**Kick-off: mobile scissor lift table**

Toolrooms and assembly shops ask us for a wheeled scissor lift table, so that one person can take dies, gearboxes and full crates from a low pallet to a machine without a crane.

**Lifting**
- Rated load 500 kg, spread over a deck of at least 750 x 450 mm.
- Deck no higher than 320 mm when lowered. It must come up level with machine tables 850 mm high.
- No mains, battery or air. One person lifts, with both hands free to steady the load.
- Effort under 500 N; lowest to full height at rated load in at most 55 strokes or turns.
- From its lowest position it must refuse 700 kg.
- Lowering is controlled from the pushing position, never exceeds 0.15 m/s, and stops when the control is let go.

**Moving and storing**
- Smooth, level workshop floors. It must stay put when parked.
- Push height between 0.85 and 1.1 m.
- It stores complete in a space 1,200 mm long, 700 mm wide and 500 mm high.
- Mass at most 105 kg.

**Service and safety**
- A mechanical prop must hold the raised deck during service.
- Work to EN 1570-1 and list every departure, so that we can decide on it before release.
- Twenty full lifts a day, indoors, among cutting oil and dust, with no greasing of the pivots.

**Business**
- 2,000 a year, at a middle price: cost matters, but not ahead of safe handling.
- We are a general metal fabricator with machining, welding, cutting, forming, painting and assembly. Nearby suppliers offer castings, forgings, heat treatment, plating, rubber and plastic mouldings, springs, hydraulic parts and running gear.

# The design

## What the load asks for

The load is 500 kg x 9.81 = 4,900 N. The hard moment is the start of the lift: the arms lie almost flat, so a small turn raises the deck a long way. Height is scarce too, since wheels, base, scissors and deck must share 320 mm.

| Choice | Alternative, sized at the brief's limits | Why it loses |
|---|---|---|
| Ram lying low between the arms | Upright single-stage ram | Its 530 mm travel is longer than the 320 mm below the deck |
| Hydraulic foot pump | Self-locking screw, driven by the same pedal | It returns about a third of the work: 2.6 kJ of lift needs 7.8 kJ, but 55 strokes of 500 N over 0.25 m give 6.9 kJ |
| Ram lugs standing 55 mm off the arms' line | Ram pin on that line | The ram's lever falls from 123 to 55 mm, and pressure rises to 53 MPa |
| Folding handle | Fixed handle | At push height it can't go into a 500 mm space |

## One pair of arms under an 850 mm deck

Arms of 750 mm between centres fit below an 850 x 500 mm deck. They go from 5° to 61°, which takes the deck from 290 to 880 mm. Both frames pivot at the front and roll at the rear, so the deck stays level.

Lowered, with the load spread evenly, an outer arm carries 1,280 N at each end. If the whole load sits over the front pivots, this becomes 2,450 N. Bending at mid-length is then 2,450 x 375 = 919 Nm, and the 60 x 10 mm section with its 23 mm hole sees 162 MPa. S355 suits that. The inner arms also carry the ram beam, so they are 78 mm deep there.

Bosses keep 35 mm between the arms and 32 mm to the rails, more than a finger's 25 mm. Only beside the safety bars, which lie between the arms, is the gap smaller: 23 mm to the inner arms. Lowered, the deck's tracks stand on four blocks and the ram is relieved.

## Pressure against pedal effort

Lowered, the ram needs 4,900 x 747 / 123 = 29.8 kN. In a 40 mm bore that is 23.7 MPa; the weight of deck and scissors brings it to an estimated 25.3 MPa. A 32 mm bore would need 37 MPa for the load alone, above the 31.5 MPa rating of the bought flow valve.

The ram's stroke of 162 mm takes 203 cm³. A 16 mm plunger with a 20 mm stroke gives 4.0 cm³, so 51 strokes before losses. The plunger force is 25.3 x 201 = 5.1 kN, plus 0.25 kN from its return spring. Across levers of 32 and 388 mm, the foot feels about 440 N before friction.

Effort and strokes pull against each other. At 300 N, the pedal's 0.25 m gives 75 J, which moves 2.96 cm³ at 25.3 MPa: 69 strokes. I keep to the brief's 500 N.

The relief valve opens at 30 MPa. It taps the oil between the inlet and outlet balls, so it spills only pumped oil and can't drop the deck.

## Lowering at one speed

A hand lever in the handle's corner pulls a cable. A rocker on the valve block then pushes a pin, which lifts the release ball. The oil first passes a pressure-compensated valve of 1.5 l/min. That moves the ram at 20 mm/s and the deck at no more than 20 x 747 / 123 = 0.12 m/s. A spring draws the pin back when the lever is let go.

## A handle that folds, and wheels

The handle is a chromed 28 mm tube. Upright, its grip is 972 mm high; folded over the deck, its top is at 425 mm. Its tails lock between fixed sleeves and a sprung latch rod, which the foot treads down. The rod rests 5° past dead centre, so a push on the handle holds it shut.

Two fixed wheels and two braked swivel castors are rated 250 kg each. On a level floor, 592 kg puts about 150 kg on each. If the load stands at one end, or the table rocks, two of them take up to 296 kg each, above their rating; so the load must be spread and the floor level. The brief promises both. Castor makers size four wheels as if three carried everything: 592 / 3 = 197 kg each, which the 250 kg rating covers.

## Materials and processes at 2,000 a year

This volume pays for small tools, but not for large press dies.

| Pieces | Material | Process | What it asks of the shape |
|---|---|---|---|
| Deck, rear member, brackets | S235; S355MC for the deck | laser, press brake, MIG, powder coat | relieved corners, holes clear of bends |
| Rails, tracks | S355 channel | sawn, drilled or milled | one section for both; a gate where rollers enter the tracks |
| Arms, ram lugs, safety bars and racks | S355 plate, 8 and 10 mm | laser; holes in arms and lugs reamed after welding | reaming stock in those holes |
| Headed pins of the pivots, ram and pump | 42CrMo4 | turned, hardened, ground, zinc | run-out for the wheel under the head |
| Valve block | S355 | milled, turned, drilled, reamed | straight bores that meet, open ends plugged |
| Cylinder, tank, cap | S355 | turned | thread reliefs, lead-ins for seals |
| Ram | 42CrMo4 | turned, ground, hard chromed | grinding stock |
| Plunger | 16MnCr5 | case hardened, ground, hard chromed | rounded inside corners |
| Pedal bar | 42CrMo4 | bent soft, hardened, chromed | bend radius of 1.5 diameters |
| Grip | NBR | moulded | ribs along the pull |
| Hinge rivets | C10C | cold headed, set in place | a hollow end to roll over |

Wheels, castors, seals, balls, flow valve, strainer, cable parts, fasteners and composite bushes are bought. The bushes run without grease; the ram's eye and the hydraulic unit's two legs are the worst, at 31.8 kN / (20 x 20) = 80 MPa.

## Getting it together

1. Weld, ream and coat the base, the deck and both scissor frames; press in the bushes.
2. Build the hydraulic unit on the bench.
3. Fit wheels and castors to the base.
4. Slide the inner frame into the outer and pin them. A bolted tie bar then closes the outer frame.
5. Pass the upper rollers through the tracks' gates and pin the deck.
6. Set the scissors in the base; fit roller pins, safety bars and base shaft.
7. Pin in the hydraulic unit and pedal lever.
8. Fit hinges, latch, handle and cable, then the pedal bar.
9. Set the relief valve and proof load the table.

## Check against the brief

| Target | Verdict |
|---|---|
| 500 kg | To be tested. The arms have margin; the deck's corner reliefs are the weak spot. S235 would give them an estimated 1.15 against first yield, short of the usual 1.5, so the deck is S355MC, which folds as tightly: 1.15 x 355 / 235 = 1.74. The wheels' rating holds only for a spread load |
| Deck at least 750 x 450 mm | Met: 850 x 500 mm |
| 320 mm lowered, 850 mm raised | Met: 290 and 880 mm |
| No outside power, hands free | Met: foot pump |
| Under 500 N | To be tested: an estimated 463 N with friction |
| At most 55 strokes | To be tested: an estimated 55 loaded, as the oil compresses. A pump stroke of 19 mm would take 57 at 440 N, friction included; the 20 mm chosen takes 57 x 19 / 20 = 54.2, so 55 strokes, at 440 x 20 / 19 = 463 N. Both are close to their limits, so strokes and effort must be measured under the full load |
| Refuses 700 kg when lowered | Met by calculation: 700 kg needs 23.7 x 700 / 500 + 1.6 = 34.8 MPa, but the relief valve opens at 30 MPa, so it stalls near 600 kg. Higher up the ram needs less pressure, so an overload added there isn't refused |
| Lowering up to 0.15 m/s, stops on release | Speed met by calculation: 0.12 m/s; the stop is to be tested |
| Lowered from the pushing position | Met: lever on the handle |
| Stays put when parked | Brakes on both castors; hold to be tested |
| Push height | Met: 972 mm, between 850 and 1,100 mm |
| Storage space | Met: 1,050 mm long with the pedal, 606 mm wide with the castors turned out, 425 mm high, in 1,200 x 700 x 500 mm |
| At most 105 kg | Met by estimate: 86 to 92 kg; weigh the first one |
| Service prop | Met from about 520 to 875 mm: at 520 mm the unloaded deck and scissors, about 330 N, thrust 330 / tan 24° = 740 N along the two bars, which bends each 14 mm pin at 370 x 4.4 / 269 = 6 MPa; lower down the bars don't prop |
| EN 1570-1 | Missed on at least two points: pedal effort is above 300 N, and the closing gaps at the tracks (17 mm), the rear skirt and the safety bars (23 mm) are under 25 mm. The lowered height of 290 mm sets the first two, but 320 mm is allowed. All these gaps must open to at least 25 mm before release, with the folded handle kept under 500 mm. A higher deck changes the arms' lowest angle, the ram's closed length and the handle's hinges, and the safety bars have only 4 mm beside the outer arms, so these still have to be worked out together. The other clauses are still to be checked |
| Twenty lifts a day, no greasing, oil and dust | To be tested |
| Middle price | Not costed; parts and labour at 2,000 a year must be priced before release |

Raised and fully loaded, the table tips at an estimated 9°, so it is for level floors only.

The model that follows doesn't have the wider finger gaps yet, and they hold up its release. Do you accept more than 300 N at the pedal, since keeping to it would take at least 69 strokes?

design.py (build123d, millimetres) builds the pieces and their assembly, and ends with product, the parts list, where each made piece names the folder of its shop programs. Its other words: bodies: what moves as one, the first standing still; joins: how the copies of a body hold; joints: a tree, each at 0 in the pose drawn; stops: copies that meet at the end of a range; loops: pins that close a linkage; couples: gears, screws, belts and cables; followers: pushed along until they touch; springs: their two ends; cables: drawn only; order: each copy with the way it comes from, and how far; show: about six seconds of the product at work; along: threaded on before the wire is fixed; carries: the load of its use; yearly: how many are made in a year; spec: the ratings, loads, sizes and flows of such a product; turn: leaves its place by turning; unit: two parts of one bought reducer or screw. Part 1 of 3:

FILE: design.py
"""Mobile scissor lift table, 500 kg: hydraulic foot pump, folding handle."""
from math import acos, asin, atan2, cos, degrees, dist, hypot, radians, sin, sqrt, tan

from build123d import *


# Deck
DECK_L, DECK_W, DECK_Z, SKIRT, DECK_T = 850, 500, 290, 50, 3
TRACK_L, GATE_X, GATE_W, DECK_TILT = 836, 160, 46, 15  # the rollers enter the tracks by a gate beyond their travel
POST, POST_L = 12, 40  # ties the skirts together inside each corner
RIB_W, RIB_T, RIB_PITCH = 40, 8, 160  # four flat bars from track to track carry a compact load

# Base
CHANNEL_H, CHANNEL_W, CHANNEL_T = 50, 35, 5  # the rails open inward as the rollers' tracks
RAIL_Y, RAIL_Z, ACCESS_D = 205, 170, 24
REAR_X, REAR_L, REAR_W, REAR_T, REAR_TOP = -425, 114, 490, 5, 226
TONGUE_L = 6.25  # joins the rear member to the pump beam
FRONT_X, FRONT_T = 380, 8
RAIL_L, MOUTH_Y = FRONT_X - REAR_X - REAR_T, RAIL_Y - CHANNEL_W
APRON_X, APRON_Y, APRON_L, APRON_H, APRON_T = -307, 197, 339, 27, 12
STIFFENER_X, STIFFENER_L, STIFFENER_H = 30, 305, CHANNEL_H - 2 * CHANNEL_T - 0.4  # closes the rail beyond the rollers' travel
REST_W, REST_H, RESTS_AT = 25, DECK_Z - DECK_T - 2 * CHANNEL_H - RAIL_Z, (-400, 335)  # the lowered deck stands on four blocks
BEAM_W, BEAM_H, BEAM_T, BEAM_L = 80, 30, 6, 2 * APRON_Y - APRON_T  # carries the pump
BEAM_X, BEAM_Z = APRON_X + BEAM_W / 2, RAIL_Z - BEAM_H / 2
CABLE_Y, CABLE_Z, CABLE_HOLE = -80, 195, 12  # hole for the release cable

# Wheels and castors
WHEEL_D, WHEEL_W, CORE_D, SLEEVE_D = 125, 38, 104, 12
AXLE_X, AXLE_Z, FORK_W, FORK_T = 335, WHEEL_D / 2, 55, 4
FORK_Y, FORK_GAP = RAIL_Y - FORK_W / 2, FORK_W - 2 * FORK_T
GUARD_L, GUARD_H, GUARD_T, GUARD_Z = 141, 30, 3, 37
CASTOR_X, CASTOR_Y, CASTOR_Z, CASTOR_HOLES = -365, 188, RAIL_Z - REAR_T, (71, 84)
CASTOR_T, TRAIL, SWIVEL, BRAKE_ANGLE = 4, 40, 46, 37

# Scissors
ARM_L, PLATE_T, OUTER_Y, BOSS_D, BOSS_L, END_PLAY = 750, 10, 133, 28, 32, 1.5  # the bosses leave fingers 35 between the arms and 32 to the rails
PIN_D, PIN_PLAY, HEAD_D, HEAD_H, BUSH_D, BUSH_FLANGE, BUSH_L = 20, 0.08, 25, 4, 23, 1.5, 20
SPACING = PLATE_T + BOSS_L + END_PLAY + BUSH_FLANGE
INNER_Y, DECK_LUG_Y = OUTER_Y - SPACING, OUTER_Y + SPACING
OUTER_HOLES = [(0, 0, PIN_D), (ARM_L / 2, 0, BUSH_D), (ARM_L, 0, PIN_D)]
PIVOT_X, PIVOT_Z, PIVOT_T = 357, RAIL_Z + CHANNEL_H / 2, 15
PIVOT_Y, KEEPER_HOLE, BASE_SHAFT_L = MOUTH_Y - PIVOT_T / 2, 7, 348
PIVOT_TUBE_D, PIVOT_TUBE_T, PIVOT_TUBE_L = 42.4, 10, 2 * (MOUTH_Y - PIVOT_T - END_PLAY - BUSH_FLANGE)
TRACK_Z = DECK_Z - DECK_T - CHANNEL_H / 2
LOW = degrees(asin((TRACK_Z - PIVOT_Z) / ARM_L))
ROLLER_X = PIVOT_X - ARM_L * cos(radians(LOW))
ROLLER_D, ROLLER_W, ROLLER_Y, STUB_END = 39, 28, 171, 197
ROLLER_EDGE = 4  # its chamfers clear the channel's R5 roots and the deck's ribs
SHAFT_D, SADDLE_ANGLE, SPRING_PIN_D, SPRING_PIN_L = 25, 130, 5, 28
TUBE_D, TUBE_T, TUBE_AT, TIE_AT, TUBE_L = 25, 3, 140, 690, 2 * OUTER_Y - PLATE_T
BOX, BOX_T, BOX_AT = 60, 5, 118
LUG_AT, LUG_UP, LUG_Y = 170, 55, 22
PROP_L, PROP_W, PROP_T, PROP_Y, PROP_PIN, PROP_SLOT, SPUR_H = 145, 24, 8, 120, 14, 16, 9
PROP_REST = degrees(asin((TUBE_D + PROP_W) / 2 / TUBE_AT))
RACK_FROM, RACK_PITCH, RACK_TEETH, RACK_FLOOR = -405, 35, 8, PIVOT_Z - PROP_W / 2 - SPUR_H
RACK_TOP = RACK_FLOOR + 7
CIRCLIP, CIRCLIP_T = (19, 4, 2.6, 3.6), 1.2  # DIN 471: groove, lug, width, gap
PIVOT_PIN_L, HEAD_GAP = 58, 0.5
PIVOT_HOLE_AT = HEAD_GAP + PLATE_T + BOSS_L / 2
STUB_Y, PROP_GROOVE = PROP_Y - PROP_T, (12, 1.35, PROP_T / 2 - 1.55)  # the roller pin's inner end; DIN 6799 groove
ROLLER_HOLE_AT = OUTER_Y + (PLATE_T + BOSS_L) / 2 - STUB_Y
RAM_GRIP = 2 * LUG_Y + PLATE_T + 1

# Hydraulic unit, whose x runs along the ram from the pump shaft
PUMP_X, PUMP_Z, LEG_Y, HANGER_Y = -225, 110, 31, 44
PUMP_GRIP = 2 * HANGER_Y + PLATE_T + 1
BLOCK_X, BLOCK_L, BLOCK_W, BLOCK_TOP, BLOCK_FOOT = 116, 50, 80, 40, -55
SPIGOT_L, FLOOR_X, PORT_R, VALVE_Y, STACK_X, STACK_Y, GALLERY_X = 12, 44, 31, 14, 32, -8, 15
SPIGOT_X, BARREL_Z, SUCTION_Z, RELIEF_Z, FLOW_X = BLOCK_L + SPIGOT_L, -34, -30, -22.5, 30
BORE, CYLINDER_D, CYLINDER_L, FINE, RING_T = 40, 50, 206, 1.5, 2
FOOT_SEAL = (46, 1.5)  # housing of a 42 x 2 O-ring, which seals on the block's floor
LEAD_IN = [(BORE + 1, FOOT_SEAL[1]), (BORE, FOOT_SEAL[1] + 2)]  # the ram goes in from the block's end, its seal heel first
TANK_D, TANK_T, TANK_L, TANK_BORE, TANK_GROOVE = 80, 3, 212, 76, (71.2, 4)
TANK_SEAT, SPIGOT_D = [(TANK_BORE + 1.4, 0), (TANK_BORE, 2), (TANK_BORE, SPIGOT_L + 1)], TANK_BORE - 0.2
CAP_THREAD, CAP_NOSE, CAP_NECK, CAP_L, CAP_EDGE, CAP_GROOVE = 42, 17, 28, 39, 3, (36, 3.15, 25)
CAP_SPIGOT = [(CAP_THREAD - 2, 0), (CAP_THREAD, 1), (CAP_THREAD, CAP_NOSE), (SPIGOT_D - 2, CAP_NOSE), (SPIGOT_D, CAP_NOSE + 1), (SPIGOT_D, CAP_NECK)]
CAP_RELIEF = (CAP_THREAD - 2.4, 4, CAP_NOSE - 4)
CAP_X = BLOCK_X + BLOCK_L + TANK_L - CAP_NECK
VENT_AT = CAP_X - BLOCK_X - FLOOR_X - 1
ROD_D, RAM_PLAY, RAM_EYE, RAM_L, PISTON_L, PISTON_LIP, LIP_D, PISTON_GROOVE = 32, 0.2, 281, 297, 24, 4, 37, (30, 8)
ROD_END = [(ROD_D - 2, RAM_EYE - 16), (ROD_D - 2, RAM_L - 8), (ROD_D - 8, RAM_L)]  # thinner, so that the cap's seals pass the eye unhurt
WIPER_H, WIPER_W, WIPER_LIP = 4, 4, 2  # a wiper's housing: its depth, its width, and the lip that keeps it in
PLUNGER_D, PLUNGER_L, COLLAR_D, COLLAR_AT, COLLAR_H = 16, 122, 25, 6, 4
SNAP_WIRE, SNAP_AT, SNAP_ROOM = 1.6, PLUNGER_L - 3, (18.5, 23.5)  # a DIN 7993 ring keeps the plunger in its barrel
BARREL_AF, BARREL_HEX, BARREL_L, BARREL_THREAD, BARREL_GROOVE, BACK_UP_T = 32, 42, 57, 26, (20, 4.65, 12), 1.4
BARREL_RELIEF = (BARREL_THREAD - 2.4, 3.15, BARREL_HEX)
CRANK, CRANK_BACK, CAM_D, CAM_W, CAM_PIN, CAM_BUSH = 38, 33, 24, 24, 12, 14
POCKET_L, OUTLET_L, INLET_L, FLOW_L, RELEASE_L, RELIEF_L = 17, 54, 10, 28, 21, 34  # drilled depths of the valve chambers
INLET_D = 7.5  # guides the inlet ball, and its rim seats the outlet ball
PUSH_D, PUSH_PLAY, PUSH_HEAD, PUSH_NOSE, PUSH_BODY, PUSH_L, PUSH_OUT = 8, 0.05, (13, 3), 3, 31, 41.5, 21
PUSH_GROOVE, PUSH_LEAD_IN = (5.6, 2, PUSH_OUT + 3), 9.2
SEAT_D, SEAT_H, SEAT_STEM_D, SEAT_L, SEAT_DIMPLE = 7.5, 3, 4.5, 7, 3
ROCKER_T, ROCKER_R, ROCKER_Z, WIRE_Z = 4, 6, 14, 62
ROCKER_X = -PUSH_OUT - ROCKER_R
MOUNT_T, MOUNT_X, MOUNT_Y, MOUNT_OUT, MOUNT_SCREWS = 5, -62, 16.5, 60, ((10, 34), (40, 34))
THIN_NUT, SHEATH_X = 3, MOUNT_X - 8  # the cable's adjuster is locked between two thin nuts
GRIND, ROOT_R, UNDERCUT = 0.3, 0.8, 1.5  # on hardened pieces: left on a diameter for grinding; inside corners; the wheel's run-out
POINT = tan(radians(31))  # a 118 degree drill's point, per mm of radius

# Pedal; its origin is the pump shaft
LEVER_D, LEVER_Z, LEVER_FROM, LEVER_KNEE, LEVER_RISE, LEVER_END, LEVER_R = 25, 12.5, -25, -179, 42, 145, 150
CHEEK_T, CHEEK_L, HUB_D, HUB_L = 6, 110, 35, 47
PEDAL_SWING = 32  # trodden down so far, a horn on each cheek meets the pump beam
BAR_IN, BAR_PIN_AT = 45, 22  # the bar is pinned in the lever's end
BAR_D, BAR_X, BAR_TOP, BAR_LEAN, BAR_BACK, BAR_SIDE, BAR_R = 16, -335, 276, 12, 54, 138, 24
GRIP_D, GRIP_BORE, GRIP_L, GRIP_END, GRIP_VENT, GRIP_RIBS = 22, BAR_D - 0.6, 112, 4, 3, 12

# Handle; its origin is the pivot
HANDLE_X, HANDLE_Z, HANDLE_Y, HANDLE_D, HANDLE_T, HANDLE_R = -493, 305, 192, 28, 2, 60
TAIL, KINK_AT, KINK, TOP_L = 46, 488, 21, 192
PANEL_FROM, PANEL_TO, PANEL_W, PANEL_T, PANEL_SCREWS, PILOT_D, HEM_L = 83, 429, 400, 1.5, (153, 398), 3.8, 12
HEM_H = 3 * PANEL_T  # hems on the side toward the deck
PLUG_D, PLUG_L = HANDLE_D - 2 * HANDLE_T - 0.2, 65  # fills each tail, where the latch and the stop bear
STANDOFF = 4  # folded, the heads of the two lower panel screws rest on the deck
REST_X, REST_Z = PANEL_SCREWS[0] - 3, HANDLE_D / 2 + PANEL_T + STANDOFF + 4
FOLDED = degrees(atan2(REST_Z, REST_X) - asin((HANDLE_Z - DECK_Z) / hypot(REST_X, REST_Z)))
HINGE_W, HINGE_T, HINGE_REAR, HINGE_FRONT, RIVET_D = 35, 3, -53, 34, 8
HINGE_WALL, RIVET_HOLE = -31, RIVET_D + 0.1
RIVET_HEAD, RIVET_BORE = [(0, 2.4), (7, 2.4), (11, 1.7), (13, 0.7), (13, 0), (RIVET_D, 0)], 5.6
HINGE_BOLTS = (-12, 18)
STOP_D, STOP_L = 12, HINGE_W - 2 * HINGE_T - 0.2  # sleeve on the front rivet
PAWL_X, PAWL_Z, STOP_X = -41, -41, (HANDLE_D + STOP_D) / 2
LATCH_D, LATCH_L, LATCH_REST, LATCH_SWING = 8, 448, 5, 60  # it rests past dead centre, so that a push on the handle holds it shut
LATCH_GROOVE, LATCH_CLIP_Y = (7, 0.95), HANDLE_Y + HINGE_W / 2 + 1
LATCH_PLAY = 0.5  # between the rod and the tails at dead centre, so that it snaps past both
PAWL_L = -PAWL_X - (HANDLE_D + LATCH_D) / 2 - LATCH_PLAY
PAWL_W, PAWL_T, PAWL_H, PAWL_BACK = 28, 2, 15, 12.5
COIL_WIRE, COIL_R, COIL_TURNS, COIL_PITCH, COIL_LEG, FOOT_ANGLE = 1.5, 5.5, 12, 1.6, 25, 62
LEG_ANGLE = degrees(asin((COIL_R + (LATCH_D + COIL_WIRE) / 2) / PAWL_L)) - LATCH_REST
COIL_WRAP = 360 * COIL_TURNS + 180 + LEG_ANGLE - FOOT_ANGLE
COIL_L = COIL_PITCH * COIL_WRAP / 360
FOOT_L = (HANDLE_Z + PAWL_Z - REAR_TOP - HINGE_T - (COIL_R + COIL_WIRE / 2) * cos(radians(FOOT_ANGLE))) / sin(radians(FOOT_ANGLE))
TRIGGER_X, TRIGGER_Y, TRIGGER_T, TRIGGER_EYE, TRIGGER_TIP = 118, -160, 6, 22, (6, 106)  # the lever's pivot and cable eye
GUSSET_T, GUSSET_L, GUSSET_WIRE, FERRULE_D = 3, 62, 7, 4.2
TRIGGER_Z = GUSSET_T / 2 + 0.4
FLANK = sqrt((HANDLE_D / 2) ** 2 - TRIGGER_Z**2)  # from the tube's axis to where the lever meets it

MIN, MID, MAX = Align.MIN, Align.CENTER, Align.MAX
UP = (MID, MID, MIN)
SIDES = (-1, 1)
X, Y, Z = Vector(1, 0, 0), Vector(0, 1, 0), Vector(0, 0, 1)

# Frames of the moving groups
INNER = Pos(PIVOT_X, 0, PIVOT_Z) * Rot(0, LOW, 0)
OUTER = Pos(ROLLER_X, 0, PIVOT_Z) * Rot(0, -LOW, 0)
EYE = (INNER * Pos(-LUG_AT, 0, LUG_UP)).position
PEDAL = Pos(PUMP_X, 0, PUMP_Z)
RAM_ANGLE, CLOSED = degrees(atan2(EYE.Z - PUMP_Z, EYE.X - PUMP_X)), (EYE - PEDAL.position).length
UNIT = PEDAL * Rot(0, -RAM_ANGLE, 0)
BLOCK = UNIT * Pos(BLOCK_X, 0, 0)
RELIEF = BLOCK * Pos(STACK_X, BLOCK_W / 2, RELIEF_Z) * Rot(90, 0, 0)
SOCKET = Pos(LEVER_KNEE, 0, LEVER_Z) * Rot(0, LEVER_RISE, 0) * Pos(-LEVER_END, 0, 0)
HINGE = Pos(HANDLE_X, 0, HANDLE_Z)
HANDLE = HINGE * Rot(0, -FOLDED, 0)
TOP = Pos(KINK_AT, 0, 0) * Rot(0, -KINK, 0)
TRIGGER = HANDLE * TOP * Pos(TRIGGER_X, TRIGGER_Y, 0)
PAWL = HINGE * Pos(PAWL_X, 0, PAWL_Z)
LATCH = PAWL * Rot(0, -LATCH_REST, 0)
CASTORS = [Pos(CASTOR_X, s * CASTOR_Y, CASTOR_Z) for s in SIDES]
CASTOR_AXLE = Pos(TRAIL, 0, AXLE_Z - CASTOR_Z)
CAM = Vector(0, -CRANK).rotate(Axis.Z, RAM_ANGLE - CRANK_BACK)

# Travels, and the seats of balls and springs
PISTON_X = CLOSED - RAM_EYE
STROKE = CAP_X - PISTON_X - PISTON_L
BASE_LINE, LUG_R = dist((PUMP_X, PUMP_Z), (PIVOT_X, PIVOT_Z)), hypot(LUG_AT, LUG_UP)
SHUT, OPEN = (degrees(acos((BASE_LINE**2 + LUG_R**2 - c**2) / (2 * BASE_LINE * LUG_R))) for c in (CLOSED, CLOSED + STROKE))
LIFT = OPEN - SHUT
PLUNGER_X = CAM_D / 2 - CRANK * sin(radians(CRANK_BACK))
BARREL_X = BLOCK_X - RING_T - BARREL_HEX
PUMP_STROKE = CRANK * (sin(radians(CRANK_BACK)) - sin(radians(CRANK_BACK - PEDAL_SWING)))
TRIGGER_SWING = degrees(asin((TOP_L - TRIGGER_X - FLANK) / hypot(*TRIGGER_TIP)) - atan2(*TRIGGER_TIP))
ROCKER_SWING = degrees(asin(TRIGGER_EYE * sin(radians(TRIGGER_SWING)) / (WIRE_Z - ROCKER_Z)))
PUSH_STROKE = ROCKER_Z * sin(radians(ROCKER_SWING))
PROP_SWING = 180 - LOW - LIFT - PROP_REST


def seated(ball, throat, chamber=None):
    """How far a ball's centre stands off the rim of a throat, or off the end of a drilled chamber."""
    return sqrt(ball**2 - throat**2) / 2 - ((chamber or throat) - throat) / 2 * POINT


OUTLET_BALL = BLOCK_TOP - OUTLET_L + seated(10, INLET_D, 12.5)
INLET_BALL = BLOCK_TOP - OUTLET_L - INLET_L + seated(5, 4, INLET_D)
RELEASE_BALL = FLOOR_X - RELEASE_L + seated(6, 4, 6.8)
PUSH_GAP = RELEASE_BALL - 3 - PUSH_L + PUSH_OUT
RELIEF_BALL = RELIEF_L - seated(3.5, 2, 8.5)
SEAT_AT = RELIEF_BALL - 1.75 / cos(radians(31)) + SEAT_DIMPLE / 2 * POINT
ADJUSTER_AT, STACK_PLUG_Z, SPRING_STOP_X = 10, BLOCK_TOP + 1.5 - 12, FLOOR_X - 8
SPRINGS = {  # wire, outside diameter, active coils, free length, fitted length
    "Pump spring": (3.5, 26, 10, 90, BARREL_X - PLUNGER_X - COLLAR_AT - COLLAR_H),
    "Outlet spring": (0.7, 9, 12, 44, STACK_PLUG_Z - OUTLET_BALL - seated(10, 7.6)),
    "Release spring": (0.5, 5.5, 5, 15, SPRING_STOP_X - RELEASE_BALL - seated(6, 4.5)),
    "Relief spring": (1.4, 7.5, 9, 25.3, SEAT_AT - SEAT_H - ADJUSTER_AT),  # opens at 300 bar; the rated load needs 260 at most
    "Return spring": (1.5, 12.5, 5, 26.5, PUSH_OUT - PUSH_HEAD[1]),  # 66 N draw the release pin back, and with it rocker, cable and lever
}

# Drilled holes: mouth, direction, drill, depth, and the thread's diameter, pitch and depth
PORT_SIDE, PORT_WAY = Z.rotate(Axis.X, 28), X.rotate(Axis.Y, -31).rotate(Axis.X, 28)  # square to the pump chamber's conical floor
PUMP_PORT = (Vector(POCKET_L + ((BARREL_THREAD - FINE) / 2 - 8.5) * POINT, 0, BARREL_Z) + PORT_SIDE * 8.5 - PORT_WAY, PORT_WAY, 4, 14)  # from the pump to between the two balls
PASSAGES = [
    ((0, 0, BARREL_Z), X, BARREL_THREAD - FINE, POCKET_L, (BARREL_THREAD, FINE, 14.5)),  # pump chamber
    ((STACK_X, STACK_Y, BLOCK_TOP), -Z, 12.5, OUTLET_L, (14, FINE, 15)),  # outlet valve, under a DIN 908 plug
    ((SPIGOT_X, STACK_Y, SUCTION_Z), -X, 5, SPIGOT_X - STACK_X, (6, 1, 8)),  # suction from the tank, behind a strainer
    ((FLOOR_X, STACK_Y, 0), -X, 4, 8),  # delivery into the cylinder
    ((GALLERY_X, BLOCK_W / 2, 0), -Y, 7, BLOCK_W / 2 + PORT_R - 1.5, (8, 1, 11)),  # return gallery, behind a DIN 908 plug
    ((SPIGOT_X, -PORT_R, 0), -X, 5, SPIGOT_X - GALLERY_X),  # return to the tank
    ((FLOW_X, VALVE_Y, BLOCK_TOP), -Z, 12.5, FLOW_L, (14, FINE, 15)),  # flow valve
    ((FLOOR_X, 11, 14.5), -X, 3, 11),  # from the cylinder to the flow valve
    ((FLOOR_X, VALVE_Y, 0), -X, 6.8, RELEASE_L, (8, 1.25, 10)),  # release valve, shut off from the cylinder by its spring's stop
    ((STACK_X, BLOCK_W / 2, RELIEF_Z), -Y, 8.5, RELIEF_L, (10, 1.5, 13)),  # relief valve
    ((SPIGOT_X, 8, RELIEF_Z - 5), -X, 5, SPIGOT_X - STACK_X),  # from just behind its ball to the tank
    *[((x, y, BLOCK_TOP), -Z, 5, 13, (6, 1, 10)) for x, y in MOUNT_SCREWS],
]
SEATS = [  # reamed, each in line with its chamber
    ((STACK_X, STACK_Y, BLOCK_TOP - OUTLET_L), -Z, INLET_D, INLET_L),  # inlet valve
    ((STACK_X, STACK_Y, BLOCK_TOP - OUTLET_L - INLET_L), -Z, 4, 6),  # inlet throat
    ((FLOW_X, VALVE_Y, BLOCK_TOP - FLOW_L), -Z, 10, 7),  # the flow valve's nose, which opens into the release valve
    ((FLOOR_X - RELEASE_L, VALVE_Y, 0), -X, 4, 8),  # release throat
    ((STACK_X, BLOCK_W / 2 - RELIEF_L, RELIEF_Z), -Y, 2, 12),  # relief throat: it opens before the outlet ball, so it spills only what is pumped
]
PUSH_BORE = ((0, VALVE_Y, 0), X, PUSH_D, 14)
VENTS = [((s * CYLINDER_D / 2, 0, VENT_AT - 3.5), X * -s, 5, 7) for s in SIDES]  # they take a pin spanner, and the rod side breathes into the tank
TIE_HOLES = [((0, 0, z), Z * way, 8.5, 28, (10, 1.5, 23)) for z, way in ((0, 1), (TUBE_L, -1))]
TUBE_SEATS = [((0, 0, z), Z * way, BUSH_D, 13) for z, way in ((0, 1), (PIVOT_TUBE_L, -1))]

KEEPER_TAP = ((0, CHANNEL_H / 2, 0), -Y, 5, 21, (6, 1, 18))
SOCKET_HOLE = (SOCKET.position, X.rotate(Axis.Y, LEVER_RISE), BAR_D + 0.5, BAR_IN + 2)
CAP_HOLES = [
    ((-PORT_R, 0, CAP_L), -Z, 7, 11, (8, 1, 9)),  # filler, under a DIN 908 plug
    ((-PORT_R, 0, CAP_L), -Z, 4, CAP_L - CAP_NOSE + 1),
    *[((0, s * PORT_R, CAP_L), -Z, 6, 6) for s in SIDES],  # for a pin spanner
]

# Centre lines of the bent pieces
HANDLE_TOP = (TOP * Pos(TOP_L, 0, 0)).position

HANDLE_PATH = [(x, s * HANDLE_Y, z) for s in SIDES for x, z in [(-TAIL, 0), (KINK_AT, 0), (HANDLE_TOP.X, HANDLE_TOP.Z)][::-s]]
LEVER_PATH = [(LEVER_FROM, 0, LEVER_Z), (LEVER_KNEE, 0, LEVER_Z), tuple(SOCKET.position)]
BAR_BEND = Vector(BAR_X, 0, BAR_TOP) - X.rotate(Axis.Y, BAR_LEAN) * BAR_BACK
BAR_PATH = [tuple((SOCKET * Pos(BAR_IN, 0, 0)).position), (BAR_X, 0, LEVER_Z + (LEVER_KNEE - BAR_X) * tan(radians(LEVER_RISE))),
            (BAR_X, 0, BAR_TOP), tuple(BAR_BEND), tuple(BAR_BEND - Y * BAR_SIDE)]
GUARD_PATH = [(x * (GUARD_L - GUARD_T) / 2, y * (FORK_W + GUARD_T) / 2, 0) for x, y in ((0.005, 1), (1, 1), (1, -1), (-1, -1), (-1, 1), (-0.005, 1))]


# Shapes that several pieces share

def u_section(width, depth, t):
    """A folded U with an inside radius of one thickness: its back on y = 0, its legs rising."""
    with BuildSketch(mode=Mode.PRIVATE) as section:
        with Locations((0, depth)):
            RectangleRounded(width, 2 * depth, 2 * t)
            RectangleRounded(width - 2 * t, 2 * (depth - t), t, mode=Mode.SUBTRACT)
        Rectangle(width, depth, align=(MID, MIN), mode=Mode.INTERSECT)
    return section.sketch


def l_section(width, depth, t):
    """A folded L: its heel at the origin, its legs along x and y."""
    return Pos(width, 0) * split(u_section(2 * width, depth, t), Plane.YZ, Keep.BOTTOM, mode=Mode.PRIVATE)


def hull(*circles):
    """The outline drawn tight round circles, each given as x, y, radius."""
    with BuildSketch(mode=Mode.PRIVATE) as outline:
        for x, y, r in circles:
            with Locations((x, y)):
                Circle(r)
        make_hull()
    return outline.sketch


def plate(outline, t, *holes):
    """A flat plate about z = 0, with holes given as x, y, diameter."""
    with BuildPart() as part:
        with BuildSketch():
            add(outline)
            for x, y, d in holes:
                with Locations((x, y)):
                    Circle(d / 2, mode=Mode.SUBTRACT)
        extrude(amount=t / 2, both=True)
    return part.part


def tube(d, bore, length, edge=0):
    with BuildPart() as part:
        Cylinder(d / 2, length, align=UP)
        if edge:
            chamfer(part.edges().filter_by(GeomType.CIRCLE), edge)
        if bore:
            Hole(bore / 2)
    return part.part


def box_section(w, h, t, length):
    with BuildPart() as part:
        with BuildSketch():
            RectangleRounded(w, h, 2 * t)
            RectangleRounded(w - 2 * t, h - 2 * t, t, mode=Mode.SUBTRACT)
        extrude(amount=length / 2, both=True)
    return part.part


def turned(*profile):
    """A round piece about z, from its half section as diameter, z."""
    with BuildPart() as part:
        with BuildSketch(Plane.XZ):
            with BuildLine():
                Polyline([(d / 2, z) for d, z in profile], close=True)
            make_face()
        revolve(axis=Axis.Z)
    return part.part


def groove(floor, width, at, rim):
    """The ring of metal that a groove takes out between two diameters."""
    return Pos(0, 0, at) * tube(max(floor, rim), min(floor, rim), width)


def drilled(at, along, d, depth, thread=None):
    """The room that a drill and a tap leave."""
    major, _, tapped = thread or (d, 0, 0)
    mouth = [(major, 0), (major, tapped), (d, tapped)] if thread else [(d, 0)]
    return Plane(at, z_dir=along).location * turned((0, 0), *mouth, (d, depth), (0, depth + d / 2 * POINT))


def bent(path, radius, d, wall=0):
    with BuildPart() as part:
        with BuildLine() as line:
            FilletPolyline(path, radius=radius)
        with BuildSketch(Plane(path[0], z_dir=Vector(path[1]) - Vector(path[0]))):
            Circle(d / 2)
            if wall:
                Circle(d / 2 - wall, mode=Mode.SUBTRACT)
        sweep(path=line.wire())
    return part.part


def across(x, y, z, way=1):
    """A place whose z axis points to one side."""
    return Pos(x, y, z) * Rot(-90 * way, 0, 0)


def upright(x, y, z):
    """A place that stands a flat piece on edge, lengthwise."""
    return across(x, y, z, -1)


def along(x, y=0, z=0, way=1):
    """A place whose z axis points forward or back."""
    return Pos(x, y, z) * Rot(0, 90 * way, 0)


# Base

def channel(length):
    with BuildPart() as part:
        with BuildSketch(Plane.YZ):
            Rectangle(CHANNEL_W, CHANNEL_H, align=(MIN, MID))
            with Locations((CHANNEL_T, 0)):
                Rectangle(CHANNEL_W, CHANNEL_H - 2 * CHANNEL_T, align=(MIN, MID), mode=Mode.SUBTRACT)
        extrude(amount=length / 2, both=True)
    return part.part


def make_rail():
    with BuildPart() as rail:
        add(channel(RAIL_L))
        with Locations(across(RAIL_L / 2 - FRONT_X + PIVOT_X, 0, 0)):  # the base shaft goes in here
            Hole(ACCESS_D / 2)
    return rail.part


def make_rear_member():
    with BuildPart() as member:
        with BuildSketch(Plane.XZ):
            add(l_section(REAR_L, DECK_Z - DECK_T - SKIRT - CASTOR_Z, REAR_T))
        extrude(amount=REAR_W / 2, both=True)
        with Locations((REAR_L, 0)):
            Box(TONGUE_L, BEAM_L - 2, REAR_T, align=(MIN, MID, MIN))
        with Locations((0, 0, REAR_TOP - CASTOR_Z)):  # lower between the rails
            Box(REAR_L, 2 * MOUTH_Y, SKIRT, align=UP, mode=Mode.SUBTRACT)
        with Locations([(0, s * PROP_Y, RACK_TOP - CASTOR_Z) for s in SIDES]):  # below the racks' range the safety bars pass out here
            Box(REAR_L, PROP_SLOT, SKIRT, align=UP, mode=Mode.SUBTRACT)
        with GridLocations(0, 2 * RAIL_Y - CHANNEL_W, 1, 2):  # windows in the bend take the rails' corners
            Box(4 * REAR_T, CHANNEL_W + 1, 4 * REAR_T, mode=Mode.SUBTRACT)
        with Locations([(CASTOR_X - REAR_X, s * CASTOR_Y) for s in SIDES]), GridLocations(*CASTOR_HOLES, 2, 2):
            Hole(4.5)
        with Locations(along(0, CABLE_Y, CABLE_Z - CASTOR_Z)):
            Hole(CABLE_HOLE / 2)
    return member.part


def make_front_member():
    return plate(Rectangle(CHANNEL_H, 2 * RAIL_Y), FRONT_T)


def make_apron():
    return plate(Polygon((0, 0), (0, -APRON_H), (APRON_L - 24, -APRON_H), (APRON_L, 0), align=None), APRON_T)


def make_rail_stiffener():
    return plate(Rectangle(STIFFENER_L, STIFFENER_H, align=(MIN, MIN)), CHANNEL_T)


def make_deck_rest():
    return plate(Rectangle(REST_W, REST_W), REST_H)


def make_pump_beam():
    return box_section(BEAM_W, BEAM_H, BEAM_T, BEAM_L)


def make_pump_hanger():
    x, z = BEAM_X - PUMP_X, BEAM_Z - PUMP_Z
    with BuildSketch() as outline:
        add(hull((0, 0, 20), (-66, 24, 10), (11, 52, 8)))
        with Locations((x + BEAM_W / 2, z - BEAM_H / 2)):  # it sits under the beam and against its front
            RectangleRounded(2 * BEAM_W, 2 * BEAM_H, 2 * BEAM_T, align=(MAX, MIN), mode=Mode.SUBTRACT)
    return plate(outline.sketch, PLATE_T, (0, 0, PIN_D))


def make_pivot_plate():
    with BuildPart() as part:
        with Locations((FRONT_X - PIVOT_X, 0)):
            Box(110, CHANNEL_H, PIVOT_T, align=(MAX, MID, MID))
        Hole(PIN_D / 2)
        add(drilled(*KEEPER_TAP), mode=Mode.SUBTRACT)
    return part.part


def make_safety_rack():
    rear, nose = REAR_X + REAR_T, RACK_FROM + RACK_TEETH * RACK_PITCH
    tooth = ((0, RACK_TOP), (0, RACK_FLOOR), (8, RACK_FLOOR), (26, RACK_TOP))
    teeth = [(RACK_FROM + n * RACK_PITCH + x, z) for n in range(RACK_TEETH) for x, z in tooth][:-2]
    with BuildSketch() as outline:
        Polygon((rear, RACK_TOP), (rear, RAIL_Z + REAR_T), (rear + REAR_T, RAIL_Z), (BEAM_X, RAIL_Z), (BEAM_X + BEAM_W / 2, BEAM_Z),
                (nose, RACK_FLOOR - PROP_T), (nose, RACK_FLOOR), *teeth[::-1], align=None)
        with Locations((BEAM_X, BEAM_Z)):  # it lies on the beam and against its front
            RectangleRounded(BEAM_W, BEAM_H, 2 * BEAM_T, mode=Mode.SUBTRACT)
    return plate(outline.sketch, PROP_T)


def make_handle_bracket():
    rear = HANDLE_X + HINGE_REAR - 2 - REAR_X
    with BuildPart() as bracket:
        with BuildSketch(Plane.YZ):
            add(u_section(HINGE_W, 50, HINGE_T), rotation=180)
        extrude(amount=rear)
        with BuildSketch(Plane.XZ) as outline:
            Polygon((0, 0), (rear, 0), (rear, -24), (-75, -24), (0, -44), align=None)
            fillet(outline.vertices().sort_by_distance((rear, -24))[0], 12)
            fillet(outline.vertices().sort_by_distance((-75, -24))[0], 100)
        extrude(amount=HINGE_W, both=True, mode=Mode.INTERSECT)
        with Locations([(HANDLE_X + x - REAR_X, 0) for x in HINGE_BOLTS]):
            Hole(4.5)
    return bracket.part


def make_wheel_fork():
    top = RAIL_Z - AXLE_Z
    with BuildPart() as fork:
        with BuildSketch(Plane.YZ), Locations((0, top)):
            add(u_section(FORK_W, top + 30, FORK_T), rotation=180)
        extrude(amount=50, both=True)
        with BuildSketch(Plane.XZ):
            Polygon((-28, top), (-28, 80), (-21, 80), (-19, -22), (12, -22), (43, 72), (43, top), align=None)
            Circle(4.25, mode=Mode.SUBTRACT)
        extrude(amount=FORK_W, both=True, mode=Mode.INTERSECT)
    return fork.part


def make_toe_guard():
    with BuildPart() as guard:
        with BuildSketch():
            RectangleRounded(GUARD_L, FORK_W + 2 * GUARD_T, 2 * GUARD_T)
            RectangleRounded(GUARD_L - 2 * GUARD_T, FORK_W, GUARD_T, mode=Mode.SUBTRACT)
            Rectangle(2 * GUARD_PATH[0][0], FORK_W, align=(MID, MIN), mode=Mode.SUBTRACT)  # the ends meet on the fork
        extrude(amount=GUARD_H / 2, both=True)
    return guard.part


# Deck and scissors

def make_deck():
    bend = 2 * DECK_T
    with BuildPart() as deck:
        for plane, width, length in ((Plane.YZ, DECK_W, DECK_L), (Plane.XZ, DECK_L, DECK_W)):
            with BuildSketch(plane):
                add(u_section(width, SKIRT, DECK_T), rotation=180)
            extrude(amount=length / 2 - bend, both=True)
        with Locations((0, 0, -SKIRT)):  # the skirts run on into the corners; the weld that fills each seam is left out
            with GridLocations(0, DECK_W - DECK_T, 1, 2):
                Box(DECK_L - 1, DECK_T, SKIRT - bend, align=UP)
            with GridLocations(DECK_L - DECK_T, 0, 2, 1):
                Box(DECK_T, DECK_W - bend - 1, SKIRT - bend, align=UP)
    return deck.part


def make_corner_post():
    return plate(Rectangle(POST, POST), POST_L)


def make_deck_rib():
    return plate(Rectangle(RIB_W, RIB_T), 2 * MOUTH_Y)


def make_track():
    with BuildPart() as track:
        add(channel(TRACK_L))
        with Locations((GATE_X, CHANNEL_T + 1, 0)):
            Box(GATE_W, CHANNEL_W, CHANNEL_H, align=(MID, MIN, MID), mode=Mode.SUBTRACT)
    return track.part


def make_deck_lug():
    return plate(Pos(0, CHANNEL_H / 2 - CHANNEL_T) * Rectangle(80, STIFFENER_H, align=(MID, MAX)), PLATE_T, (0, 0, BUSH_D))


def make_inner_arm():
    with BuildSketch() as outline:
        add(hull((0, 0, 27), (-BOX_AT, 0, 39), (-LUG_AT, 0, 39), (5 - ARM_L, -5, 18)))
        with Locations((-6, 0)):  # saddle on the pivot tube
            Rectangle(BOX, BOX, align=(MIN, MID), mode=Mode.SUBTRACT)
        Circle(PIVOT_TUBE_D / 2, mode=Mode.SUBTRACT)
        with Locations(Pos(-ARM_L, 0) * Rot(0, 0, SADDLE_ANGLE) * Pos(SHAFT_D / 2, 0)):  # saddle under the roller shaft, which passes below the deck's ribs
            SlotCenterToCenter(SHAFT_D, SHAFT_D, mode=Mode.SUBTRACT)
    return plate(outline.sketch, PLATE_T, (-ARM_L / 2, 0, PIN_D))


def make_outer_arm():
    outline = hull((0, 0, 18), (ARM_L / 2, 0, 30), (ARM_L, 0, 18))
    return plate(outline, PLATE_T, *OUTER_HOLES, (TIE_AT, 0, 11))


def make_pivot_boss():
    with BuildPart() as boss:
        add(tube(BOSS_D, PIN_D, BOSS_L))
        with Locations(along(0, 0, BOSS_L / 2)):
            Hole(SPRING_PIN_D / 2)
    return boss.part


def make_pivot_tube():
    with BuildPart() as part:
        add(tube(PIVOT_TUBE_D, PIVOT_TUBE_D - 2 * PIVOT_TUBE_T, PIVOT_TUBE_L))
        add([drilled(*seat) for seat in TUBE_SEATS], mode=Mode.SUBTRACT)
    return part.part


def make_ram_beam():
    return box_section(BOX, BOX, BOX_T, 2 * INNER_Y - PLATE_T)


def make_ram_lug():
    eye, corner = (BOX_AT - LUG_AT, LUG_UP), BOX / 2 - 2 * BOX_T
    with BuildSketch() as outline:
        add(hull((*eye, 17), *[(a * corner, b * corner, 19) for a, b in ((1, 1), (1, -1), (-1, -1))]))
        with Locations((0.25, 0.25)):  # it slips over the beam and bears on two of its faces
            RectangleRounded(BOX + 0.5, BOX + 0.5, 2 * BOX_T, mode=Mode.SUBTRACT)
    return plate(outline.sketch, PLATE_T, (*eye, PIN_D))


def make_cross_tube():
    return tube(TUBE_D, TUBE_D - 2 * TUBE_T, TUBE_L)


def make_tie_bar():  # bolted in, once the inner frame lies between the outer arms
    with BuildPart() as bar:
        add(tube(TUBE_D, 0, TUBE_L, 0.5))
        add([drilled(*hole) for hole in TIE_HOLES], mode=Mode.SUBTRACT)
    return bar.part


STUB = [(SHAFT_D, ROLLER_Y - 0.5), (PIN_D - PIN_PLAY, ROLLER_Y - 0.5), (PIN_D - PIN_PLAY, STUB_END - 1), (PIN_D - PIN_PLAY - 2, STUB_END)]


def make_roller_shaft():
    return turned((0, -STUB_END), *[(d, -z) for d, z in STUB[::-1]], *STUB, (0, STUB_END))


def make_roller():
    return tube(ROLLER_D, BUSH_D, ROLLER_W, ROLLER_EDGE)


def shank(start, end, stock=0):
    """A pin's running diameter and its chamfered end; stock: what grinding takes off."""
    d = PIN_D - PIN_PLAY
    return [(d + stock, start), (d + stock, end - 1 - stock / 2), (d - 2, end)]


def pin(length, grip=None):
    """A headed pin from its head's underside, z = 0; grip: where its circlip sits."""
    with BuildPart() as part:
        add(turned((0, -HEAD_H), (HEAD_D, -HEAD_H), (HEAD_D, 0), *shank(0, length), (0, length)))
        add(groove(PIN_D - 1, UNDERCUT, 0, PIN_D + 1), mode=Mode.SUBTRACT)
        if grip:
            add(groove(CIRCLIP[0], CIRCLIP_T + 0.1, grip, PIN_D), mode=Mode.SUBTRACT)
    return part.part


def make_pivot_pin():
    with BuildPart() as part:
        add(pin(PIVOT_PIN_L))
        with Locations(along(0, 0, PIVOT_HOLE_AT)):
            Hole(SPRING_PIN_D / 2)
    return part.part


PROP_STUB = [(PROP_PIN - 1, 0), (PROP_PIN, 0.5), (PROP_PIN, 1.5 * PROP_T + 0.4)]


def make_roller_pin():
    with BuildPart() as part:
        add(turned((0, 0), *PROP_STUB, *shank(PROP_STUB[-1][1], STUB_END - STUB_Y), (0, STUB_END - STUB_Y)))
        add(groove(*PROP_GROOVE, PIN_D), mode=Mode.SUBTRACT)
        with Locations(along(0, 0, ROLLER_HOLE_AT)):
            Hole(SPRING_PIN_D / 2)
    return part.part


def make_ram_pin():
    return pin(RAM_GRIP + 4, RAM_GRIP)


def make_pump_shaft():
    return pin(PUMP_GRIP + 4, PUMP_GRIP)


def make_base_shaft():
    with BuildPart() as shaft:
        add(tube(PIN_D - PIN_PLAY, 0, BASE_SHAFT_L, 1))
        with Locations([across(0, 0, BASE_SHAFT_L / 2 + s * PIVOT_Y) for s in SIDES]):  # for the keeper bolts' tips
            Hole(KEEPER_HOLE / 2)
    return shaft.part


def make_safety_bar():
    with BuildSketch() as outline:
        SlotCenterPoint((PROP_L / 2, 0), (PROP_L, 0), PROP_W)
        with Locations((PROP_L, PROP_W / 2), (PROP_L - 2 * RACK_PITCH, PROP_W / 2)):  # spurs
            Polygon((0, 0), (0, SPUR_H), (-4, SPUR_H), (-22, 0), align=None)
    return plate(outline.sketch, PROP_T, (0, 0, PROP_PIN + 0.3))


# Hydraulic unit, filled with 0.3 l of ISO VG 32 oil; spring stop, mount, tie and keeper bolts are set with threadlocker

def wiper_housing(d):
    """The room for a wiper on a rod of diameter d, from the face z = 0 inward."""
    return turned((0, 0), (d + WIPER_H, 0), (d + WIPER_H, WIPER_LIP), (d + 2 * WIPER_H, WIPER_LIP), (d + 2 * WIPER_H, WIPER_LIP + WIPER_W), (0, WIPER_LIP + WIPER_W))


def make_valve_block():
    with BuildPart() as block:
        with Locations((0, 0, BLOCK_FOOT)):
            Box(BLOCK_L, BLOCK_W, BLOCK_TOP - BLOCK_FOOT, align=(MIN, MID, MIN))
        with Locations(along(0)):
            add(turned((0, BLOCK_L), (SPIGOT_D, BLOCK_L), (SPIGOT_D, SPIGOT_X - 1), (SPIGOT_D - 2, SPIGOT_X), (0, SPIGOT_X)))
            add(groove(*TANK_GROOVE, BLOCK_L + 4, TANK_D), mode=Mode.SUBTRACT)
            add(Pos(0, 0, FLOOR_X) * tube(CYLINDER_D, 0, SPIGOT_X - FLOOR_X), mode=Mode.SUBTRACT)  # M50 x 1.5
        for passage in (*PASSAGES, *SEATS, PUMP_PORT, PUSH_BORE):
            add(drilled(*passage), mode=Mode.SUBTRACT)
        with Locations(along(0, VALVE_Y)):  # leads the pin's O-ring in
            Cone(PUSH_LEAD_IN / 2, 0, PUSH_LEAD_IN / 2, align=UP, mode=Mode.SUBTRACT)
    return block.part


def make_pump_leg():
    with BuildSketch() as outline:
        Circle(23)
        Rectangle(BLOCK_X, 46, align=(MIN, MID))
    return plate(outline.sketch, PLATE_T, (0, 0, BUSH_D))

def make_cylinder():
    with BuildPart() as cylinder:
        add(turned((CYLINDER_D, 0), (FOOT_SEAL[0], 0), FOOT_SEAL, *LEAD_IN, (BORE, CYLINDER_L), (CYLINDER_D, CYLINDER_L)))
        add(groove(CAP_THREAD, CYLINDER_L, VENT_AT - 4, BORE), mode=Mode.SUBTRACT)  # M42 x 1.5
        add([drilled(*vent) for vent in VENTS], mode=Mode.SUBTRACT)
    return cylinder.part


def make_tank():
    end = [(TANK_D, 0), *TANK_SEAT, (TANK_D - 2 * TANK_T, SPIGOT_L + 1)]
    return turned(*end, *[(d, TANK_L - z) for d, z in end[::-1]])

def make_cap():
    with BuildPart() as cap:
        add(turned((ROD_D, 0), *CAP_SPIGOT, (TANK_D, CAP_NECK), (TANK_D, CAP_L - CAP_EDGE), (TANK_D - 2 * CAP_EDGE, CAP_L), (ROD_D, CAP_L)))
        add(groove(*CAP_RELIEF, CAP_THREAD), mode=Mode.SUBTRACT)
        add(groove(*TANK_GROOVE, CAP_NOSE + 3, TANK_D), mode=Mode.SUBTRACT)
        add(groove(*CAP_GROOVE, ROD_D), mode=Mode.SUBTRACT)
        add(Pos(0, 0, CAP_L) * Rot(180, 0, 0) * wiper_housing(ROD_D), mode=Mode.SUBTRACT)
        for hole in CAP_HOLES:
            add(drilled(*hole), mode=Mode.SUBTRACT)
    return cap.part


def make_ram():
    rod, piston = ROD_D - RAM_PLAY, BORE - RAM_PLAY
    with BuildPart() as ram:
        add(turned((0, 0), (LIP_D, 0), (LIP_D, PISTON_LIP), (piston, PISTON_LIP), (piston, PISTON_L), (rod, PISTON_L), (rod, ROD_END[0][1] - 3), *ROD_END, (0, RAM_L)))
        add(groove(*PISTON_GROOVE, PISTON_LIP, BORE), mode=Mode.SUBTRACT)  # housing of a 30 x 40 x 7 cup seal
        with Locations(across(0, 0, RAM_EYE)):
            Hole(BUSH_D / 2)
    return ram.part


def make_pump_barrel():
    with BuildPart() as barrel:
        with BuildSketch():
            RegularPolygon(BARREL_AF / 2, 6, major_radius=False)
        extrude(amount=BARREL_HEX)
        add(turned((0, BARREL_HEX), (BARREL_THREAD, BARREL_HEX), (BARREL_THREAD, BARREL_L - 1), (BARREL_THREAD - 2, BARREL_L), (0, BARREL_L)))
        Hole(PLUNGER_D / 2)
        add(groove(*BARREL_RELIEF, BARREL_THREAD), mode=Mode.SUBTRACT)
        add(groove(*BARREL_GROOVE, PLUNGER_D), mode=Mode.SUBTRACT)  # housing of a 16 x 2.5 O-ring and its back-up ring
        add(wiper_housing(PLUNGER_D), mode=Mode.SUBTRACT)
        with Locations((0, 0, BARREL_L)):
            Hole(SNAP_ROOM[0] / 2, SNAP_ROOM[1])
    return barrel.part


def make_plunger():
    d, seat = PLUNGER_D - PIN_PLAY, COLLAR_AT + COLLAR_H
    with BuildPart() as plunger:
        add(turned((0, 0), (PLUNGER_D, 0), (PLUNGER_D, COLLAR_AT), (COLLAR_D, COLLAR_AT), (COLLAR_D, seat),
                   (d + GRIND, seat), (d + GRIND, seat + COLLAR_H), (d, seat + COLLAR_H), (d, PLUNGER_L - 1), (d - 2, PLUNGER_L), (0, PLUNGER_L)))
        fillet([level.sort_by(SortBy.RADIUS)[0] for level in plunger.edges().filter_by(GeomType.CIRCLE).group_by(Axis.Z)[1:3]], ROOT_R)
        with Locations((0, 0, SNAP_AT)):
            Torus(PLUNGER_D / 2 + 0.1, SNAP_WIRE / 2 + 0.1, mode=Mode.SUBTRACT)
    return plunger.part


def make_release_pin():
    d, (head, seat) = PUSH_D - PUSH_PLAY, PUSH_HEAD
    with BuildPart() as push:
        add(turned((0, 0), (head, 0), PUSH_HEAD, (d + GRIND, seat), (d + GRIND, 2 * seat), (d, 2 * seat), (d, PUSH_BODY), (PUSH_NOSE, PUSH_BODY), (PUSH_NOSE, PUSH_L), (0, PUSH_L)))
        fillet([level.sort_by(SortBy.RADIUS)[0] for level in push.edges().filter_by(GeomType.CIRCLE).group_by(Axis.Z)[1::2]], ROOT_R)
        add(groove(*PUSH_GROOVE, PUSH_D), mode=Mode.SUBTRACT)
    return push.part


def make_spring_seat():
    return turned((0, SEAT_DIMPLE / 2 * POINT), (SEAT_DIMPLE, 0), (SEAT_D, 0), (SEAT_D, SEAT_H), (SEAT_STEM_D, SEAT_H), (SEAT_STEM_D, SEAT_L), (0, SEAT_L))


def make_spring(name):
    wire, outer, _, _, fitted = SPRINGS[name]
    return tube(outer, outer - 2 * wire, fitted)


def make_rocker():
    with BuildSketch() as outline:
        with Locations((0, WIRE_Z / 2 - ROCKER_Z + 3)):
            SlotCenterToCenter(WIRE_Z + 6, 2 * ROCKER_R, rotation=90)
        Circle(8)
        add(hull((0, 20, 4), (-ROCKER_X - 4, 20, 4)))  # its heel rests on the block
        with Locations((0, WIRE_Z - ROCKER_Z)):  # the wire runs through a slit to its nipple
            Rectangle(2 * ROCKER_R, 3, align=(MAX, MID), mode=Mode.SUBTRACT)
    return plate(outline.sketch, ROCKER_T, (0, 0, 6.2), (0, WIRE_Z - ROCKER_Z, 5))


def make_rocker_mount():
    edge, rear, front = MOUNT_Y + 2 * MOUNT_T, MOUNT_X + 20, BLOCK_L - 2
    with BuildPart() as mount:
        with BuildSketch(Plane.XY.offset(BLOCK_TOP)):
            Polygon((rear, edge), (front, edge), (front, BLOCK_W / 2), (20, MOUNT_OUT), (rear, MOUNT_OUT), align=None)
        extrude(amount=MOUNT_T)
        with BuildSketch(Plane.XZ.offset(-MOUNT_OUT)), Locations((MOUNT_X, BLOCK_TOP)):  # carries the cable's adjuster
            add(l_section(20, WIRE_Z + 9 - BLOCK_TOP, MOUNT_T))
        extrude(amount=MOUNT_OUT - VALVE_Y + 9)
        with BuildSketch(Plane.YZ.offset(ROCKER_X)), Locations((MOUNT_Y, BLOCK_TOP + MOUNT_T)):  # ear for the rocker
            add(l_section(BLOCK_TOP + MOUNT_T - ROCKER_Z + 7, 4 * MOUNT_T, MOUNT_T), rotation=-90)
        extrude(amount=10, both=True)
        with Locations(*MOUNT_SCREWS):
            Hole(3.3)
        with Locations(across(ROCKER_X, 0, ROCKER_Z), along(0, VALVE_Y, WIRE_Z)):
            Hole(3.1)
    return mount.part


# Pedal

def cross_hole():
    return SOCKET * across(BAR_PIN_AT, -LEVER_D, 0) * tube(SPRING_PIN_D, 0, 2 * LEVER_D)


def make_pedal_lever():
    with BuildPart() as lever:
        add(bent(LEVER_PATH, LEVER_R, LEVER_D))
        add(drilled(*SOCKET_HOLE), mode=Mode.SUBTRACT)
        add(cross_hole(), mode=Mode.SUBTRACT)
    return lever.part


def make_lever_cheek():
    tail, stop = (-CHEEK_L, LEVER_Z, 10), BEAM_X + BEAM_W / 2 - PUMP_X
    with BuildSketch() as outline:
        add(hull((0, 0, 24), tail))
        add(hull((0, 0, 12), (CAM.X, CAM.Y, 11.5), tail))
        Polygon((stop, 0), (22, 0), (26, 20), (16, 50), (stop, 50), rotation=-PEDAL_SWING, align=None)  # horn
    return plate(outline.sketch, CHEEK_T, (0, 0, HUB_D + 0.3), (CAM.X, CAM.Y, CAM_PIN))


def make_lever_hub():
    return tube(HUB_D, BUSH_D, HUB_L)


def make_pump_roller():
    return tube(CAM_D, CAM_BUSH, CAM_W, 0.5)


def make_pedal_bar():
    with BuildPart() as bar:
        add(bent(BAR_PATH, BAR_R, BAR_D))
        add(cross_hole(), mode=Mode.SUBTRACT)
    return bar.part


def make_grip():
    with BuildPart() as grip:
        Cylinder(GRIP_D / 2, GRIP_L, align=UP)
        fillet(grip.edges().filter_by(GeomType.CIRCLE), 2.5)
        with BuildSketch(Plane.XY.offset(12)), PolarLocations(GRIP_D / 2 - 0.6, GRIP_RIBS):
            Circle(1.8)
        extrude(amount=GRIP_L - 20)
        with Locations((0, 0, GRIP_END)):
            Cylinder(GRIP_BORE / 2, GRIP_L, align=UP, mode=Mode.SUBTRACT)
        Hole(GRIP_VENT / 2)  # lets the air out
    return grip.part


# Handle

def make_handle():
    with BuildPart() as handle:
        add(bent(HANDLE_PATH, HANDLE_R, HANDLE_D, HANDLE_T))
        with Locations(Rot(90, 0, 0)):
            Hole(RIVET_HOLE / 2)
        with Locations([(x, s * HANDLE_Y, 0) for x in PANEL_SCREWS for s in SIDES]):
            Cylinder(PILOT_D / 2, HANDLE_D, align=(MID, MID, MAX), mode=Mode.SUBTRACT)
    return handle.part


def make_tail_plug():
    with BuildPart() as plug:
        add(tube(PLUG_D, 0, PLUG_L, 1))
        with Locations(across(0, 0, TAIL)):
            Hole(RIVET_HOLE / 2)
    return plug.part


def make_stop_sleeve():
    return tube(STOP_D, RIVET_HOLE, STOP_L)


def make_panel():
    length = PANEL_TO - PANEL_FROM
    with BuildPart() as panel:
        with BuildSketch(Plane.XZ), Locations((PANEL_FROM + length / 2, -HEM_H / 2)):
            SlotOverall(length, HEM_H)
            SlotOverall(length - 2 * PANEL_T, HEM_H - 2 * PANEL_T, mode=Mode.SUBTRACT)
            Rectangle(length - 2 * HEM_L, HEM_H, align=(MID, MAX), mode=Mode.SUBTRACT)
        extrude(amount=PANEL_W / 2, both=True)
        with Locations([(x, s * HANDLE_Y) for x in PANEL_SCREWS for s in SIDES]):
            Hole(2.75)
    return panel.part


def make_hinge():
    foot, bend = REAR_TOP - HANDLE_Z, 2 * HINGE_T
    with BuildPart() as hinge:
        with BuildSketch(Plane.YZ), Locations((0, foot)):
            add(u_section(HINGE_W, 100, HINGE_T))
        extrude(amount=60, both=True)
        with BuildSketch(Plane.XZ) as outline:
            with BuildLine():
                Polyline((HINGE_REAR, -38), (HINGE_REAR, foot), (HINGE_FRONT, foot), (HINGE_FRONT, HINGE_WALL), (8, 12), (-12, 12))
                RadiusArc((-12, 12), (HINGE_REAR, -38), -90)
            make_face()
            fillet(outline.vertices().group_by(Axis.Y)[-1], 8)
            with Locations((0, 0), (PAWL_X, PAWL_Z), (STOP_X, PAWL_Z)):
                Circle(RIVET_HOLE / 2, mode=Mode.SUBTRACT)
            with BuildLine(mode=Mode.PRIVATE) as swing:  # the slot's ends stop the latch rod
                CenterArc((PAWL_X, PAWL_Z), PAWL_L, LATCH_REST - 0.75, 1.5 - LATCH_SWING)
            SlotArc(swing.edge(), LATCH_D + 0.6, mode=Mode.SUBTRACT)
        extrude(amount=HINGE_W, both=True, mode=Mode.INTERSECT)
        with Locations((HINGE_FRONT, 0, foot)):  # the front wall is folded up between the cheeks
            Box(bend, 2 * HINGE_W, bend, align=(MAX, MID, MIN), mode=Mode.SUBTRACT)
        with BuildSketch(Plane.XZ), Locations((HINGE_FRONT, foot)):
            add(l_section(HINGE_WALL - foot, 2 * bend, HINGE_T), rotation=90)
        extrude(amount=HINGE_W / 2 - bend, both=True)
        with Locations((HINGE_FRONT, 0, HINGE_WALL)):
            Box(HINGE_T, HINGE_W - bend - 1, HINGE_WALL - foot - bend, align=(MAX, MID, MAX))
        with Locations([(x, 0, foot) for x in HINGE_BOLTS]):
            Hole(4.5, HINGE_T)
    return hinge.part


def make_rivet():  # semi-tubular: only its hollow end is rolled over, so the shank doesn't swell in the moving eyes
    end = -HINGE_W
    with BuildPart() as rivet:
        add(turned(*RIVET_HEAD, (RIVET_D, end), (12, end), (12, end - 2), (RIVET_BORE, end - 2), (RIVET_BORE, end + 2), (0, end + 2)))
        fillet(rivet.edges().group_by(Axis.Z)[0], 1.5)
    return rivet.part
